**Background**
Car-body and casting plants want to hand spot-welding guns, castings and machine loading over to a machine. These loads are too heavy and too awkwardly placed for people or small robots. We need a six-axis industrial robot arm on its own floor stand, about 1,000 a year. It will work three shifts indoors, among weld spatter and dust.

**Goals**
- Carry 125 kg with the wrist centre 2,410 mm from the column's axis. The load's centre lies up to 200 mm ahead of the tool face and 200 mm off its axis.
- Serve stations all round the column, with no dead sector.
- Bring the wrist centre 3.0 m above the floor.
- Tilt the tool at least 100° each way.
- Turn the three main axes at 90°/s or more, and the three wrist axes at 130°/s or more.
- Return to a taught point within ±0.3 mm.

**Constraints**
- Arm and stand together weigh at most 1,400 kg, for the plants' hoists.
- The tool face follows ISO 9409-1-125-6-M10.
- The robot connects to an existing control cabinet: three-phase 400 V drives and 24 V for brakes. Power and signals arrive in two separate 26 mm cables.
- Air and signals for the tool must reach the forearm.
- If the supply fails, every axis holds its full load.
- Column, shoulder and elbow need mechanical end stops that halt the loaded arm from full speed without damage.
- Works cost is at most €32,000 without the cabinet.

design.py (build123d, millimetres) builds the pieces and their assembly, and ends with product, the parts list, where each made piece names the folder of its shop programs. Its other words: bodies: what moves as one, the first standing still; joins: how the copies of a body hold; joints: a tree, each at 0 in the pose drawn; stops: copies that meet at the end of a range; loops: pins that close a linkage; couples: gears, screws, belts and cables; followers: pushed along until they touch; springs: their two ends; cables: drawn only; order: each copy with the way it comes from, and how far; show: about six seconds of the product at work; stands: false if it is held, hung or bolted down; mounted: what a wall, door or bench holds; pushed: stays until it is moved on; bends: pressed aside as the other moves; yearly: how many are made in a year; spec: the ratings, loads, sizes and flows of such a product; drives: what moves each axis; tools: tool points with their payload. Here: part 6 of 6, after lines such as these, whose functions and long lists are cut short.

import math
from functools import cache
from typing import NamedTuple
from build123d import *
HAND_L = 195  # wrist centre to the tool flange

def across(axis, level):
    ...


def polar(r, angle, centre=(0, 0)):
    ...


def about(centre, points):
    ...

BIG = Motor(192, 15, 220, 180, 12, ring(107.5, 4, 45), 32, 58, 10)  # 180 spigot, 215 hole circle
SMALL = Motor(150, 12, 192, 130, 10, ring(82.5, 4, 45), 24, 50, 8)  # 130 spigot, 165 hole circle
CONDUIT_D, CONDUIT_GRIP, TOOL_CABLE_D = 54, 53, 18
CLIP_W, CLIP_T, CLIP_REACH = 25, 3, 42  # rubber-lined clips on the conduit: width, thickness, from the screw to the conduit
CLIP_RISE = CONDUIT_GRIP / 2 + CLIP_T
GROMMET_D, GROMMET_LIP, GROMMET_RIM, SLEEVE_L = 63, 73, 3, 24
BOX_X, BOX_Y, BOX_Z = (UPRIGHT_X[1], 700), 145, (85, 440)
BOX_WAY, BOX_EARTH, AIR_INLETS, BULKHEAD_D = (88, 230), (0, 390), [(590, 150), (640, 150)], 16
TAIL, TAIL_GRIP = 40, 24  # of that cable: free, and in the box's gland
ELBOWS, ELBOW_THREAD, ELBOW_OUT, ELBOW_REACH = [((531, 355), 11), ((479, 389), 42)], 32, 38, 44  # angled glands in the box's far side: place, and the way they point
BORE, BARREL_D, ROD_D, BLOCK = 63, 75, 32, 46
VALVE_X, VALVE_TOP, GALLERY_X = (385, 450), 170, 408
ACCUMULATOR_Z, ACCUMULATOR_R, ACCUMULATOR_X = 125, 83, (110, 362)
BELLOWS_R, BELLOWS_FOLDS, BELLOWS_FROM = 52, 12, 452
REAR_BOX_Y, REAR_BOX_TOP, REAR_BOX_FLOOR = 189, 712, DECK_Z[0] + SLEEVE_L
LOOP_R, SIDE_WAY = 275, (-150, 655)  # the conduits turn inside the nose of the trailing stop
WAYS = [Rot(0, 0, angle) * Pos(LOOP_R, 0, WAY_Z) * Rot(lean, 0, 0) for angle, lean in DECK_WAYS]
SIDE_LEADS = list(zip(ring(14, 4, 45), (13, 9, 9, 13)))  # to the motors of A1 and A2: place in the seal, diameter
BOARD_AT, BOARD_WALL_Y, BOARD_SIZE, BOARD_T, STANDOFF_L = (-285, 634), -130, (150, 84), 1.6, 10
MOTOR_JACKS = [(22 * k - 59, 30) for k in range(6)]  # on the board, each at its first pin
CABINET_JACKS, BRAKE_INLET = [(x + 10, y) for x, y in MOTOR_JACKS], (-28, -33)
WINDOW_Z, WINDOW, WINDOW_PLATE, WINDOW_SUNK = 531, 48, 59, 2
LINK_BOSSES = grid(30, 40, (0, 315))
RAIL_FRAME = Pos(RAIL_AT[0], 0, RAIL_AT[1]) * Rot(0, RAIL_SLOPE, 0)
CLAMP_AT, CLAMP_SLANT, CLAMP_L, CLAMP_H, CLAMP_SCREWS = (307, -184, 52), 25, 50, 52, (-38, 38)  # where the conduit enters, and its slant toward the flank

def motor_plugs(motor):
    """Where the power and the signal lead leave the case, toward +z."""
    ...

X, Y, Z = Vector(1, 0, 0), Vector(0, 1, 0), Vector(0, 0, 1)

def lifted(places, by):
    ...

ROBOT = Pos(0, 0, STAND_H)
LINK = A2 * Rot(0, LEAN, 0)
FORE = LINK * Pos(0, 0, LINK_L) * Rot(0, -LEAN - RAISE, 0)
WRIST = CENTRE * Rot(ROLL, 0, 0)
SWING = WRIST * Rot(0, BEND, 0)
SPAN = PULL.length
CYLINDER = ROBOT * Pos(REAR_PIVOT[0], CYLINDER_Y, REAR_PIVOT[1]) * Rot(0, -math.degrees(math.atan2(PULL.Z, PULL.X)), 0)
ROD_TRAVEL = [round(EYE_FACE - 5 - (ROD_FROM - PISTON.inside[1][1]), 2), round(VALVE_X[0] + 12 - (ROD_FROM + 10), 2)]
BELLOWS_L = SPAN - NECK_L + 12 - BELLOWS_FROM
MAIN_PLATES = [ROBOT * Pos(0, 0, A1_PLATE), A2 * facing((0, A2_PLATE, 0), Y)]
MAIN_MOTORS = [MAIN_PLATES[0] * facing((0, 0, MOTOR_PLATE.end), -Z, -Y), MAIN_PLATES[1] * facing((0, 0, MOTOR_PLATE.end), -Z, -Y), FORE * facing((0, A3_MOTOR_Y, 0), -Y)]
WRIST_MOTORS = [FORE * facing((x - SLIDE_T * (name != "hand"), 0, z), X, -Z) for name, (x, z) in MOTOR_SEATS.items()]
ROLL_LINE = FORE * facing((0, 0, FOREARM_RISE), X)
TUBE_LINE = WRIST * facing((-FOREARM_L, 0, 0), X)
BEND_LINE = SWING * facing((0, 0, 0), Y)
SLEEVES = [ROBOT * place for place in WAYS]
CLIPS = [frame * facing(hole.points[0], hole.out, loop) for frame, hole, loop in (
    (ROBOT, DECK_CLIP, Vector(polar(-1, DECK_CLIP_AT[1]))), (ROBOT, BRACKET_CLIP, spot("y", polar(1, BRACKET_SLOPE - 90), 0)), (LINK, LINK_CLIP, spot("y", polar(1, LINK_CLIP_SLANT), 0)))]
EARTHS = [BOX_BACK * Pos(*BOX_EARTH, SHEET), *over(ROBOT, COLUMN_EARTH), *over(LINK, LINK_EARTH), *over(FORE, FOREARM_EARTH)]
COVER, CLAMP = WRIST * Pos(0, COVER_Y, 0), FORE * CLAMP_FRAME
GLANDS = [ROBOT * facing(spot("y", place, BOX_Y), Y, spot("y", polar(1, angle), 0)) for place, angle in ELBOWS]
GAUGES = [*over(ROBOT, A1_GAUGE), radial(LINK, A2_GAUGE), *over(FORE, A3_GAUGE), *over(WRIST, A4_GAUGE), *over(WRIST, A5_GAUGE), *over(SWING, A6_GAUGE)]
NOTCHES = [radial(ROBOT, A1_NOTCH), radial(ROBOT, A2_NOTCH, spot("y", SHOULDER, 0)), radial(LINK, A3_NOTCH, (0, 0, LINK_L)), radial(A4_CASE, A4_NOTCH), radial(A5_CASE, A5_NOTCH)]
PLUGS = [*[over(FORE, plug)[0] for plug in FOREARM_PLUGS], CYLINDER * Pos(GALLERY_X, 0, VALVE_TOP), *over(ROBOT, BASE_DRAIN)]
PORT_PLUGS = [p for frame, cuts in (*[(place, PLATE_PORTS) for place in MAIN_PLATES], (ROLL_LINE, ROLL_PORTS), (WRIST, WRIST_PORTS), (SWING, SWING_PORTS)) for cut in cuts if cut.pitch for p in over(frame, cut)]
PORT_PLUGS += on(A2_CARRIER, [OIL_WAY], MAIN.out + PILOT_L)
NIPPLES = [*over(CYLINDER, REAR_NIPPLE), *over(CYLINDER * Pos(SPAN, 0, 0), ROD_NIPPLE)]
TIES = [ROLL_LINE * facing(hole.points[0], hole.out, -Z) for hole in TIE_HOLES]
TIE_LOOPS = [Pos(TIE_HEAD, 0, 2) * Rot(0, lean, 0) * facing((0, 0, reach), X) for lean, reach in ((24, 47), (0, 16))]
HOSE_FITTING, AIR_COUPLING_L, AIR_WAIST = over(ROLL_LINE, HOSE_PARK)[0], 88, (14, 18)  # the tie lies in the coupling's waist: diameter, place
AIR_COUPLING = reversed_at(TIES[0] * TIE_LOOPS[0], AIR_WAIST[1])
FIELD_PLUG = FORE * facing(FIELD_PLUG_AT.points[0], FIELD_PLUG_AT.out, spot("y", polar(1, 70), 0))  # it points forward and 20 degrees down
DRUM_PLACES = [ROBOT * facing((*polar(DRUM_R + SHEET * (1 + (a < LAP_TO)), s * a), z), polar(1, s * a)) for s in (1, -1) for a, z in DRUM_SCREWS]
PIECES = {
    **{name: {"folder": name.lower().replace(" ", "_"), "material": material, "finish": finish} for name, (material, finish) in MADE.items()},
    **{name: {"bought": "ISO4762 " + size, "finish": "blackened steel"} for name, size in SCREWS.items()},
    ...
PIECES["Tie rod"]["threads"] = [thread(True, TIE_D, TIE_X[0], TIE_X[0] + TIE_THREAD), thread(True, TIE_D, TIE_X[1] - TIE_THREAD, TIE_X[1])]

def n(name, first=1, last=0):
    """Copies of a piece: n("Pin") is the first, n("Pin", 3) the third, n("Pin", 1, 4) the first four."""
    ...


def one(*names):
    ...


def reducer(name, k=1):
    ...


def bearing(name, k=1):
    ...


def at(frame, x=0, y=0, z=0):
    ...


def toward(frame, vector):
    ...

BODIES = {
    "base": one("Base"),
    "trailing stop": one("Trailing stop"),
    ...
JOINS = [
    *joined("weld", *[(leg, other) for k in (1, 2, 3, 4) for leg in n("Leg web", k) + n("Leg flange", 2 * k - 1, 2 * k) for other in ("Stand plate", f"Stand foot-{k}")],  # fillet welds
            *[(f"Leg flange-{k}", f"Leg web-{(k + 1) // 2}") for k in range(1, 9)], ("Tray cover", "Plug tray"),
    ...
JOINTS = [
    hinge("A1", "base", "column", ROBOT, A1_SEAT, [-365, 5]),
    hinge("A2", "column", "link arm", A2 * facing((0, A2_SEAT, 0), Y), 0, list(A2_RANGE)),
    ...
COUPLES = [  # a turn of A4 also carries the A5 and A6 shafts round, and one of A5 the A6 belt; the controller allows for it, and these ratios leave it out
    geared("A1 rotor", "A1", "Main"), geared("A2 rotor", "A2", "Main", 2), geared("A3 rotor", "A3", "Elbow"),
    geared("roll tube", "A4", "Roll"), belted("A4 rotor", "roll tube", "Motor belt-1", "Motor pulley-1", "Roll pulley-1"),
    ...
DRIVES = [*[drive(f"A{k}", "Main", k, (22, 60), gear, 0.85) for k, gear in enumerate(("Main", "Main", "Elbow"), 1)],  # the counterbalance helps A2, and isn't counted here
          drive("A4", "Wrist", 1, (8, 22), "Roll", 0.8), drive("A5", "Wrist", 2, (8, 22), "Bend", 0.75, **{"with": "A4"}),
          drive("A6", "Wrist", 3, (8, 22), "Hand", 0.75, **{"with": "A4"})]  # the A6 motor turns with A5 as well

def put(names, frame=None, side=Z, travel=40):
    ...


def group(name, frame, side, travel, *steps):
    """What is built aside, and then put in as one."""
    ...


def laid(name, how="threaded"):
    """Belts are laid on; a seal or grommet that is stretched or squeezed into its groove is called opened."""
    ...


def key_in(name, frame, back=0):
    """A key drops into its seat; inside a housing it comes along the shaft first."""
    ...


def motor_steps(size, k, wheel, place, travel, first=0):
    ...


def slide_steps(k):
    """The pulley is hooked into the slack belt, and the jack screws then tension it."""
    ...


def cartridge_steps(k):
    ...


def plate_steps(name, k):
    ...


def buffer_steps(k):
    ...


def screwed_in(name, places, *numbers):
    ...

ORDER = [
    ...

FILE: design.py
    *group("link arm", ROBOT, -Y, 60, put("Link arm"), {"put": n("Conduit clip", 3), "path": [[round(v * far, 2) for v in toward(LINK, side)] for side, far in ((Y, 10), (Z, WINDOW_Z - LINK_BOSSES[2][1] - 14), (-Y, 120))]},  # through the window
           put("Clip screw-3", LINK, Y, 200), put("Window plate", LINK, -Y), put("Cable plate", LINK, Y), put(n("Cable plate screw", 1, 2), LINK, Y),
           put("Plate bar", LINK, X), put(n("Bar screw", 1, 2), LINK, Y),
           screwed_in("Zeroing cartridge", GAUGES, 2), plate_steps("Gauge plate-1", 1), screwed_in("Zero notch", NOTCHES, 3), screwed_in("Earth screw", EARTHS, 3)),
    put(n("Link carrier screw", 1, 12), ROBOT, Y, 320),
    *[step for k, place in enumerate(MAIN_PLATES, 1) for step in (
        *group(f"motor plate {k} set", place, Z, 500, put(f"Motor plate-{k}"), put(f"Motor plate seal-{k}", place), put(n("Port plug", 2 * k - 1, 2 * k), place)), put(n("Motor plate screw", 8 * k - 7, 8 * k), place, Z, 500),
        *motor_steps("Main", k, f"Main pinion-{k}", MAIN_MOTORS[k - 1], 600))],
    *group("forearm", ROBOT, Y, 100, put("Forearm"), put("Elbow seal", FORE, -Y, 100), put(reducer("Elbow"), FORE, -Y, 100), put(n("Elbow case screw", 1, 16), FORE, -Y, 80),
           buffer_steps(3), buffer_steps(4), put("Earth screw-4", EARTHS[3], Z, 20), screwed_in("Oil plug", PLUGS, 1, 2), screwed_in("Zeroing cartridge", GAUGES, 3), motor_steps("Main", 3, "Elbow pinion", MAIN_MOTORS[2], 280),
           group("roll drive", FORE, X, 760, put("Roll tube"), put("Tube bearing", FORE, -X), put("Tube seal", FORE, X), key_in("Drive key-2", ROLL_LINE), put(reducer("Roll"), FORE, X, 60),
                 group("roll housing", FORE, -X, 820, put("Roll housing"), put("Roll seal", FORE, -X), screwed_in("Port plug", PORT_PLUGS, 5, 6)), put("Roll tube circlip", FORE, -X, 50)),
           put(n("Roll case screw", 1, 20), FORE, X, 180), put(["Carrier seal", "Wrist dowel", "Zero notch-4"], FORE, X),
           put(bearing("Roll tube"), FORE, -X, 160), put("Forearm circlip", FORE, -X, 150), key_in("Drive key-1", ROLL_LINE, 140), put("Roll pulley", FORE, -X, 150)),
    put(n("Elbow washer", 1, 24), ROBOT, -Y, 110), put(n("Elbow screw", 1, 24), ROBOT, -Y, 170),
    *group("wrist body", FORE, X, 960, put("Wrist body"),
           group("long shafts", FORE, -X, 220, put("Bend tube"), put("Steady bush", FORE, -X, 520), put("Shaft bearing-1", FORE, -X), put("Shaft bearing-2", FORE, X), put("Hand shaft seal", FORE, X),
                 put("Bend tube circlip-2", FORE, X, 120), put(bearing("Bend tube"), FORE, X, 120), put(n("Bend tube circlip", 3, 4), FORE, X, 100),
                 key_in("Drive key-4", TUBE_LINE), put("Tube mitre gear-1", FORE, X), put("Bend tube circlip-5", FORE, X),
                 group("hand shaft", FORE, X, 1030, put("Hand shaft"), put("Hand shaft circlip-1", FORE, X, 100), key_in("Drive key-5", TUBE_LINE), put("Hand mitre gear", FORE, X, 100), put("Hand shaft circlip-2", FORE, X))),
           put("Bearing shim", FORE, -X, 940), put(bearing("Hand shaft"), WRIST, X, 240), put(["Hand shaft circlip-3", "Throat circlip"], WRIST, X, 240), put("Sealing cap-3", WRIST, X, 240),
           cartridge_steps(1), cartridge_steps(2), put("Neck cap", WRIST, -Y), screwed_in("Port plug", PORT_PLUGS, 7, 8), screwed_in("Zeroing cartridge", GAUGES, 4), plate_steps("Neck plate", 4)),
    put(n("Wrist body washer", 1, 6), FORE, X, 250), put(n("Wrist body screw", 1, 6), FORE, X, 450), put(n("Wrist buffer", 1, 2), WRIST, X, 270),
    *group("swing housing", WRIST, X, 220, put("Swing housing"), cartridge_steps(3), put(reducer("Hand"), SWING, X, 60), put(n("Hand case screw", 1, 12), SWING, X, 60),
           put("Tool flange", SWING, X), put(n("Flange screw", 1, 12), SWING, X, 50), put(reducer("Bend"), SWING, -Y, 80), put(n("Bend case screw", 1, 16), SWING, -Y, 70),
           screwed_in("Zero notch", NOTCHES, 5), screwed_in("Zeroing cartridge", GAUGES, 6), plate_steps("Gauge plate-2", 2), plate_steps("Hand plate", 3), screwed_in("Port plug", PORT_PLUGS, 9, 10, 11, 12)),
    *group("bend shaft", WRIST, Y, 240, put("Bend shaft"), put("Bend shaft circlip-2", WRIST, -Y, 60), key_in("Long key-1", BEND_LINE)),
    put("Bend shaft circlip-1", WRIST, -Y, 70), put("Sealing cap-4", WRIST, -Y, 60), put("Cheek pilot", WRIST, -Y, 50), *screwed_in("Zeroing cartridge", GAUGES, 5),
    *group("journal", WRIST, Y, 150, put("Hollow shaft"), put("Bend shaft bearing", WRIST, Y), put("Bend shaft seal", WRIST, Y),
           put(bearing("Journal", 1), WRIST, Y, 90), group("sealed journal", WRIST, Y, 90, put("Journal"), put("Journal seal", WRIST, -Y)), put(bearing("Journal", 2), WRIST, Y), put(bearing("Cheek"), WRIST, Y, 50),
           key_in("Bend axis key-1", BEND_LINE), put("Tube mitre gear-2", WRIST, -Y)),
    put(n("Journal screw", 1, 6), WRIST, Y, 110), put(n("Cheek washer", 1, 16), WRIST, -Y), put(n("Cheek screw", 1, 16), WRIST, -Y, 60),  # tightened once both ends of A5 are centred
    key_in("Bend axis key-2", BEND_LINE), put(["Hollow pulley", "Wrist pulley-2"], WRIST, Y, 50), laid("Hand belt", "wound"),
    put(["Idler hub-1", "Idler roller-1"], WRIST, Y), put("Hand idler screw", WRIST, Y, 60),
    put("Bend shaft circlip-3", WRIST, Y), key_in("Bend axis key-3", BEND_LINE), put(["Wrist pulley-1", "Wrist pulley-3"], WRIST, Y), laid("Bend belt", "wound"),
    put("Idler spacer", WRIST, Y, 50), put(["Idler hub-2", "Idler roller-2"], WRIST, Y), put("Bend idler screw", WRIST, Y, 70), put("Belt cover", WRIST, Y, 60), put(n("Belt cover screw", 1, 13), WRIST, Y, 80),
    *slide_steps(1), put("Bend tube circlip-1", FORE, -X, 120), key_in("Drive key-3", TUBE_LINE, 120), put("Bend pulley", FORE, -X, 120),
    *slide_steps(2), *motor_steps("Wrist", 3, "Coupling", WRIST_MOTORS[2], 220, first=1), put(n("Sealing cap", 1, 2), FORE, Y),
    put("Motor guard-1", FORE, -X, 330), put("Motor guard-2", FORE, -X, 330), put(n("Guard screw", 1, 4), FORE, X, 100),
    put("Equipment rail", FORE * RAIL_FRAME), put(n("Rail screw", 1, 2), FORE * RAIL_FRAME, Z, 90), put(n("Rail stud", 1, 2), FORE, -Y), put(n("Stud nut", 1, 2), FORE, Y, 20),
    put("Conduit clamp", CLAMP, Y), put(n("Clamp screw", 1, 2), CLAMP, Y, 60), put("Field plug", FORE, -Y),
    *group("air coupling", TIES[0], Z, 40, put("Air coupling"), laid("Coupling tie", "tied")), put("Hose tie", TIES[1]), put("Tie screw-1", TIES[0], Z, 20), put("Tie screw-2", TIES[1]), put("Hose fitting", HOSE_FITTING),
    group("counterbalance", CYLINDER, -Y, 120, put("Valve block"), group("gland", CYLINDER, -X, 90, put("Gland"), laid("Rod seal", "opened"), laid("Gland seal", "opened")),
          group("piston", CYLINDER, -X, 240, put("Piston rod"), put("Piston", CYLINDER, -X), put("Bonded seal", CYLINDER, -X), put("Piston screw", CYLINDER, -X, 80), laid("Piston seal", "opened")),
          group("barrel", CYLINDER, -X, 220, put("Barrel"), laid("Barrel seal", "opened")), put("Rear eye", CYLINDER, -X), put(n("Tie rod", 1, 4), CYLINDER, X, 380), put(n("Tie nut", 1, 4), CYLINDER, X, 150),
          put("Bellows", CYLINDER, X, 150), put("Rod stud", CYLINDER, X, 60), put("Rod eye", CYLINDER, X, 60), put("Rod set screw", CYLINDER, Y),
          put(bearing("Pivot", 1), CYLINDER, -Y, 80), put(bearing("Pivot", 2), CYLINDER, -Y, 80), put(n("Pivot circlip", 1, 2), CYLINDER, -Y, 60),
          screwed_in("Grease nipple", NIPPLES, 1, 2), put("Accumulator", CYLINDER, -X, 30), screwed_in("Oil plug", PLUGS, 3), put("Accumulator strap", CYLINDER, Z, 190), put("Strap screw-1", CYLINDER), put("Strap screw-2", CYLINDER, X),
          put(["Safety valve", *n("Test coupling", 1, 2), "Breather"], CYLINDER, -Y), put(["Gauge", "Gauge dial"], CYLINDER, -Y))[0],
    {**put("@counterbalance", CYLINDER, -Y, 260), "turn": {"at": at(CYLINDER), "axis": [0, 1, 0], "angle": 10}},
    put(["Pivot pin", "Lug pin"], ROBOT, -Y, 130), put("Lug washer", ROBOT, -Y, 130), put(["Pivot screw", "Lug screw"], ROBOT, -Y, 150), put("Eye cap", ROBOT, -Y), *screwed_in("Conduit clip", CLIPS, 2), *screwed_in("Clip screw", CLIPS, 2),
    put(n("Standoff", 1, 6), ROBOT, -Y, 90), put("Resolver board", ROBOT, -Y, 70), put(n("Board screw", 1, 6), ROBOT, -Y, 70), put("Cover gasket", ROBOT, -Y, 20), put("Column cover", ROBOT, -Y, 20), put(n("Column cover screw", 1, 4), ROBOT, -Y, 20),
    *[step for k, side in ((1, Y), (2, -Y)) for step in group(f"drum half {k} set", ROBOT, side, 420, put(f"Drum shell-{k}"), put(f"Drum bead-{k}", ROBOT, side))],
    put("Drum strap-1", ROBOT, Y), put("Drum strap-2", ROBOT, -Y), *screwed_in("Drum washer", DRUM_PLACES, *range(1, 9)), *screwed_in("Drum screw", DRUM_PLACES, *range(1, 9)),
    *group("junction box", ROBOT, X, 120, put("Box case"), put("Box side", ROBOT, Y), put("Box back", ROBOT, -X), put("Box floor", ROBOT, -Z), put("Box lid", ROBOT), put("Plug tray", ROBOT),
           put(n("Tray end", 1, 2), ROBOT, Z, 70), put("Tray cover", ROBOT), laid("Grommet", "opened"), put(n("Air bulkhead", 1, 2), ROBOT, Y), put(n("Bulkhead nut", 1, 2), ROBOT, -Y),
           put(n("Cable gland", 1, 2), ROBOT, Y), put(n("Gland nut", 1, 2), ROBOT, -Y)),
    put(n("Box screw", 1, 4), ROBOT, X, 330), put("Earth screw-1", ROBOT, X, 330),
    *[{"put": names, "path": [[0, 0, lift], [300, 0, 0]]} for names, lift in ((n("Base washer", 7, 8), 30), (n("Base nut", 1, 2), 25))],
    put("Power connector", GLANDS[0], X), put("Signal connector", GLANDS[1], X),
    group("door", ROBOT, X, 0, put("Box door"), put(["Latch housing", "Door handle"], ROBOT, X), put("Latch nut", ROBOT, -X), put("Latch tongue", ROBOT, -X), put("Tongue screw", ROBOT, -X))[0],
    {"put": ["@door"], "path": [[0, -16, 0], [60, 0, 0]]}, *[put([f"Hinge pin-{k}", f"Hinge socket-{k}"], ROBOT, -Y) for k in (1, 2)],  # the hinges are welded on with the door in place
    {"put": one("Door gasket"), "path": [[20, 0, 0], [0, 300, 0]], "aside": {name: [80, 0, 30] for name in BODIES["door"] + BODIES["latch"]}}]  # the door is lifted off for it


# ---------------------------------------------------------------- cables
def cable(d, finish, *legs):
    """Each leg is a body, a frame and points in that frame; the cable runs smoothly through them."""
    stops = [(body, Vector(at(frame, *p))) for body, frame, *points in legs for p in points]
    heading = lambda a, b: (b - a).normalized()
    runs = [heading(a[1], b[1]) for a, b in zip(stops, stops[1:])]
    ways = [(a + b).normalized() for a, b in zip(runs[:1] + runs, runs + runs[-1:])]
    return {"d": d, "finish": finish, "through": [[body, list(p), [round(v, 4) for v in w]] for (body, p), w in zip(stops, ways)]}


def to_plug(body, place, size, k, lead=45):
    p = motor_plugs(size)[k]
    return body, place, (p.X, p.Y, p.Z + lead), (p.X, p.Y, p.Z)


def round_deck(*stations):
    """Points at (angle, height) on the circle in which the conduits run."""
    return [(*polar(LOOP_R, angle), z) for angle, z in stations]


def mouth(end, k, out=0):
    """Where the k-th lead lies in a conduit's end, or this far out of it."""
    return tuple((end * Pos(*polar(14, 60 * k), out)).position)


def rising(end, k):
    return mouth(end, k), mouth(end, k, 30)


def mouth_to_mouth(k, m):
    return *rising(LOOP_MOUTH, k), (-296 - 7 * k, 62, 612 + 9 * k), (-300 - 7 * k, -4, 612 + 9 * k), *rising(ARM_MOUTH, m)[::-1]


def from_clamp(up, out):
    return "forearm", CLAMP, (up, out, CLAMP_L - 14), (up, out, CLAMP_L + 10)


def to_box_mouth(k):
    return "base", ROBOT, mouth(BOX_MOUTH, k, 50), mouth(BOX_MOUTH, k)


def through_side(k):
    x, z = about(SIDE_WAY, SIDE_LEADS[k][:1])[0]
    return (x - 14, 120, z), (x, REAR_BOX_Y - 20, z), (x, REAR_BOX_Y + 6, z)


def at_earth(k):
    return ("base", "column", "link arm", "forearm")[k], EARTHS[k], (0, 0, 14), (0, 0, 6)


def board_lead(jack, lane, end):
    """From a plug on the board, round the end of its wall, into a harness."""
    (x, z), y = about(BOARD_AT, [jack])[0], BOARD_WALL_Y - STANDOFF_L - BOARD_T - 4
    return cable(4, RUBBER, ("column", ROBOT, (x, y, z - 4), (x + 8, y - 14, z - 4), (0.8 * x - 32, y - 17, z - 4), (-192, y - 17, lane), (-172, y, lane), (-172, -112, lane), (-196, -84, lane), end))


RUBBER, HOSE, EARTH = "black rubber", "#1479c8 plastic", "#86a81e plastic"
BOX_MOUTH, (LOOP_MOUTH, ARM_MOUTH) = across("x", BOX_X[0] + 25) * Pos(BOX_WAY), lifted(WAYS, 10)
IN_CLIPS = [(body, place, (CLIP_REACH, 0, CLIP_RISE)) for body, place in zip(("column", "column", "link arm"), CLIPS)]
IN_CONDUIT = [("column", SLEEVES[1], (0, 0, -SLEEVE_L)), ("column", ROBOT, (-234, -141, 477), (-186, -197, 455), (-127, -243, 465), (-65, -280, 494)), IN_CLIPS[0], ("column", ROBOT, (99, -275, 503)),
              ("column", ROBOT, (184, -246, 515)), IN_CLIPS[1], ("column", ROBOT, (330, -244, 621), (382, -269, 694)),
              ("link arm", LINK, (-60, -288, -57), (-3, -290, 17), (27, -290, 105), (30, -291, 198)), IN_CLIPS[2],
              ("link arm", LINK, (-24, -281, 371), (-56, -252, 448), (-72, -216, 528), (-71, -198, 614), (-58, -212, 700), (-43, -251, 778), (-23, -293, 858), (10, -319, 936), (96, -313, 972)),
              ("forearm", FORE, (174, -278, 72), (244, -225, 66))]
THROUGH_GLAND = (ELBOW_REACH - TAIL_GRIP, 0, ELBOW_OUT), (4, 0, ELBOW_OUT - 6), (0, 0, 4), (0, 0, -20)  # the cores take this turn without their sheath
POWER_FORK, SIGNAL_FORK, CABINET_FORK = (-266, 30, 654), (-240, -60, 650), (-240, -66, 618)
FOREARM_LEADS = [(MAIN_MOTORS[2], BIG), *[(place, SMALL) for place in WRIST_MOTORS]]
# Supply, all from the cabinet, whose two-channel stop circuit has the drives brake, cuts the brake supply, and drops the contactors once the brakes have closed:
#   3 x 400 V from six servo amplifiers, 32 A peak for A1 to A3 and 16 A for A4 to A6: the Power connector, the power harness, then each motor's power lead.
#   24 V, 5 A, for the six brakes: the Signal connector, the signal harness, a fuse and a 40 V clamp (which lets the brake close at once) on the Resolver board, then each motor's signal lead.
#   Resolvers (7 V, 8 kHz) and winding thermistors: each motor's signal lead, the Resolver board, and the signal harness to the cabinet's inputs.
#   Earth: the Power connector, then an Earth screw on each of box and base, column, link arm and forearm; each motor has an earth core in its power lead.
#   The tool's 24 V and signals: the Signal connector and the tool cable, to the Field plug. Air at 6 bar: the two Air bulkheads and the blue hoses, to the wrist.
# All of these run together in the two corrugated conduits, which the grommet, the sleeves, three clips and the Conduit clamp grip; only the tool cable is drawn inside
# From clip to clip across A2 lie 655 mm of conduit, and 1,075 from there across A3, of which the bow inside the link arm is the slack.
CABLES = [
    cable(20, RUBBER, ("base", GLANDS[0], *THROUGH_GLAND), ("base", ROBOT, (565, 25, 345), (630, -10, 280), (650, 65, 235), (575, 102, 230)), to_box_mouth(0)),
    cable(24, RUBBER, ("base", GLANDS[1], *THROUGH_GLAND, (0, 0, -40))),
    *[cable(d, RUBBER, ("base", GLANDS[1], (0, u, -40), (0, 2 * u, -60)), ("base", ROBOT, (490, 40 + 3 * u, 362), (535, 38 + 3 * u, 306), (545, 75 + 3 * u, 256)), to_box_mouth(k)) for k, d, u in ((1, 16, 4), (2, 18, -4))],
    *[cable(10, HOSE, ("base", ROBOT, (x, BOX_Y - 16, z), (x, 90, z + 5), (x - 30, 60, z + 50)), to_box_mouth(k)) for k, (x, z) in enumerate(AIR_INLETS, 4)],
    cable(5, EARTH, ("base", GLANDS[0] * Pos(0, -10, 0), *THROUGH_GLAND, (0, -6, -44)), ("base", ROBOT, (520, 30, 390), (480, 5, 390)), at_earth(0)),
    cable(5, EARTH, ("base", ROBOT, *to_box_mouth(3)[:1:-1], (510, 30, 290), (470, 5, 380)), at_earth(0)),
    cable(CONDUIT_D, RUBBER,  # round the base, back over itself and up through the deck: slack for the whole turn of A1
          ("base", ROBOT * BOX_MOUTH, (0, 0, 0), (0, 0, -40)), ("base", ROBOT, (306, 106, 212), (220, 155, 167), (145, 216, 113), (59, 263, 67), *round_deck(*[(a, 48) for a in range(98, 259, 20)], (277, 70), (291, 133))),
          ("column", ROBOT, *round_deck((296, 224), (290, 317), (276, 377), (258, 399), (239, 399), (219, 399), (199, 407), (178, 437))), ("column", ROBOT * LOOP_MOUTH, (0, 0, -34), (0, 0, 0))),
    cable(26, RUBBER, ("column", ROBOT, *rising(LOOP_MOUTH, 0), POWER_FORK)), cable(20, RUBBER, ("column", ROBOT, POWER_FORK, (-284, -40, 630), *rising(ARM_MOUTH, 3)[::-1])),
    cable(16, RUBBER, ("column", ROBOT, *rising(LOOP_MOUTH, 5), (-244, 20, 612), CABINET_FORK)), cable(16, RUBBER, ("column", ROBOT, SIGNAL_FORK, (-262, -58, 615), *rising(ARM_MOUTH, 1)[::-1])),
    *[cable(10, HOSE, ("column", ROBOT, *mouth_to_mouth(k, k + 1))) for k in (3, 4)],
    *[cable(5, EARTH, ("column", ROBOT, *rising(end, k), (-205, -85, 610), (-178, -118, 608), (-180, -152, 604)), at_earth(1)) for end, k in ((LOOP_MOUTH, 1), (ARM_MOUTH, 0))],
    cable(5, EARTH, ("link arm", LINK, (-10, -300, 880), (-42, -288, 935), (-66, -276, 975)), at_earth(2)),
    cable(5, EARTH, from_clamp(2, -14), ("forearm", FORE, (380, -133, 66), (368, -125, 80)), at_earth(3)),
    *[board_lead(jack, 646 - 4 * k, CABINET_FORK) for k, jack in enumerate([*CABINET_JACKS, BRAKE_INLET])],
    *[board_lead(jack, 672 - 4 * k, SIGNAL_FORK) for k, jack in enumerate(MOTOR_JACKS)],
    *[cable(d, RUBBER, ("column", ROBOT, start, *through_side(way), (-136, 250, 705 + 5 * way), (-122, 195, 742), (-116, y + 55, 735)), to_plug("column", MAIN_MOTORS[0], BIG, k, 40))
      for k, d, y, way, start in ((1, 13, 32, 0, POWER_FORK), (0, 9, -32, 1, SIGNAL_FORK))],
    *[cable(d, RUBBER, ("column", ROBOT, start, *through_side(way), (-60, 255, 685 + 22 * k), (200, 190, 790 + 22 * k)), to_plug("column", MAIN_MOTORS[1], BIG, k))
      for k, d, way, start in ((0, 13, 3, POWER_FORK), (1, 9, 2, SIGNAL_FORK))],

    cable(CONDUIT_D, RUBBER, ("column", ROBOT * ARM_MOUTH, (0, 0, 0)), *IN_CONDUIT, ("forearm", CLAMP, (0, 0, 6), (0, 0, CLAMP_L + 6))),
    *[cable(d, RUBBER, from_clamp(6 * m, 8 - 16 * k), ("forearm", FORE, (393 - 2 * m, -142 + 14 * k, 74 + 6 * m), (384 - 5 * m, -100 + 4 * k, 138), (372 - 12 * m + 6 * k, -52, 168),
                                                           (375, 20, 166), (330 - 10 * m, 108, 160 - 8 * k), *([(140, 160, 190 - 12 * m), (-90, 135, 200 - 12 * m)] if m else [(140, 160, 150)])),
            *[("forearm", place, tuple(motor_plugs(size)[k] + (0, 24, 108)))] * bool(m), to_plug("forearm", place, size, k)) for m, (place, size) in enumerate(FOREARM_LEADS) for k, d in enumerate((11, 8))],
    cable(TOOL_CABLE_D, RUBBER, ("column", ROBOT, *mouth_to_mouth(2, 2)), *IN_CONDUIT, ("forearm", CLAMP, (-10, 2, CLAMP_L + 10)), ("forearm", FIELD_PLUG, (0, 40, 22))),
    cable(10, HOSE, from_clamp(-4, -18), ("forearm", FORE, (420, -130, 50), (520, -135, 45), (622, -106, 92), (662, -52, 143), (666, 12, 164), (640, 62, 152)), ("forearm", TIES[1] * TIE_LOOPS[1], (-5, 0, -14), (-5, 0, 8)),
          ("forearm", FORE, (552, 110, 136), (570, 170, 112), (660, 206, 76), (762, 206, 18), (804, 170, -49), (787, 90, -119), (722, 10, -154)),  # a wide loop outside the belt cover's sweep
          ("forearm", AIR_COUPLING, *[(0, 0, AIR_COUPLING_L + z) for z in (20, 0, -12)])),
    cable(10, RUBBER, ("forearm", AIR_COUPLING, (0, 0, 12), (0, 0, 0), (0, 0, -14)), ("forearm", FORE, (508, 22, -70), (496, 78, -42), (506, 136, 0), (538, 176, 34)), ("forearm", HOSE_FITTING, (0, 0, 50), (0, 0, 20), (0, 0, 4))),
    cable(10, HOSE, from_clamp(12, -16), ("forearm", FORE, (378, -112, 104), (352, -70, 148), (362, 0, 172), (430, 60, 148), (520, 68, 142)), ("forearm", TIES[1] * TIE_LOOPS[1], (5, 0, 14), (5, 0, -10)),
          ("forearm", FORE, (640, 44, 166), (667, -10, 158), (668, -72, 130), (652, -124, 42), (606, -150, -52), (552, -150, -207)))]  # the spare line, cut to length when a tool is fitted

SHOW = [
    {"move": {"A2": 60, "A3": -30, "A5": 10}, "seconds": 1.2}, {"move": {"A2": 92, "A3": -52, "A5": 6, "A6": 90}, "seconds": 0.8},
    {"move": {"A1": -100, "A2": 44, "A3": -45, "A4": 90, "A5": -20}, "seconds": 1.4}, {"move": {"A1": -190, "A2": 80, "A3": -70, "A4": 180, "A5": -120, "A6": -120}, "seconds": 1.2},
    {"move": {"A1": 0, "A2": 0, "A3": 0, "A4": 0, "A5": 0, "A6": 0}, "seconds": 2}]

product = {
    "name": "Six-axis industrial robot, 125 kg, on its stand", "yearly": 1000, "pieces": PIECES, "bodies": BODIES, "joins": JOINS, "joints": JOINTS, "couples": COUPLES, "drives": DRIVES,
    "loops": [{"between": ["rod", "link arm"], "at": at(CYLINDER, SPAN), "axis": [0, 1, 0]}],
    "followers": [{"joint": "trailing stop", "between": ["Trailing stop-1", "Stop dog-1"], "pushed": True}], "bends": [["Door gasket-1", "Box door-1"]],
    "stops": [{"joint": "rod", "at": ROD_TRAVEL[0], "between": ["Piston-1", "Rear eye-1"]}, {"joint": "rod", "at": ROD_TRAVEL[1], "between": ["Piston-1", "Valve block-1"]}],
    "springs": [{"copy": "Bellows-1", "from": ["cylinder", at(CYLINDER, BELLOWS_FROM)], "to": ["rod", at(CYLINDER, BELLOWS_FROM + BELLOWS_L)]}],  # it only stretches, with next to no force
    "tools": [{"on": "Tool flange-1", "at": at(SWING, HAND_L), "payload_kg": 125}],
    "cables": CABLES, "order": ORDER, "show": SHOW, "stands": False, "mounted": n("Stand foot", 1, 4),
    "spec": {"grams": 975000 + 280000, "volts": 400, "mates": [["Tool flange-1", "PCD 125"]],
             "loads": [{"in": "Barrel-1", "bar": 160}],
             "flows": [{"of": "oil", "bar": 160, "in": at(CYLINDER, VALVE_X[0] - 20, 0, (BORE + ROD_D) / 4), "out": at(CYLINDER, VALVE_X[0] + 5, 0, ACCUMULATOR_Z), "bore": 9}]}}
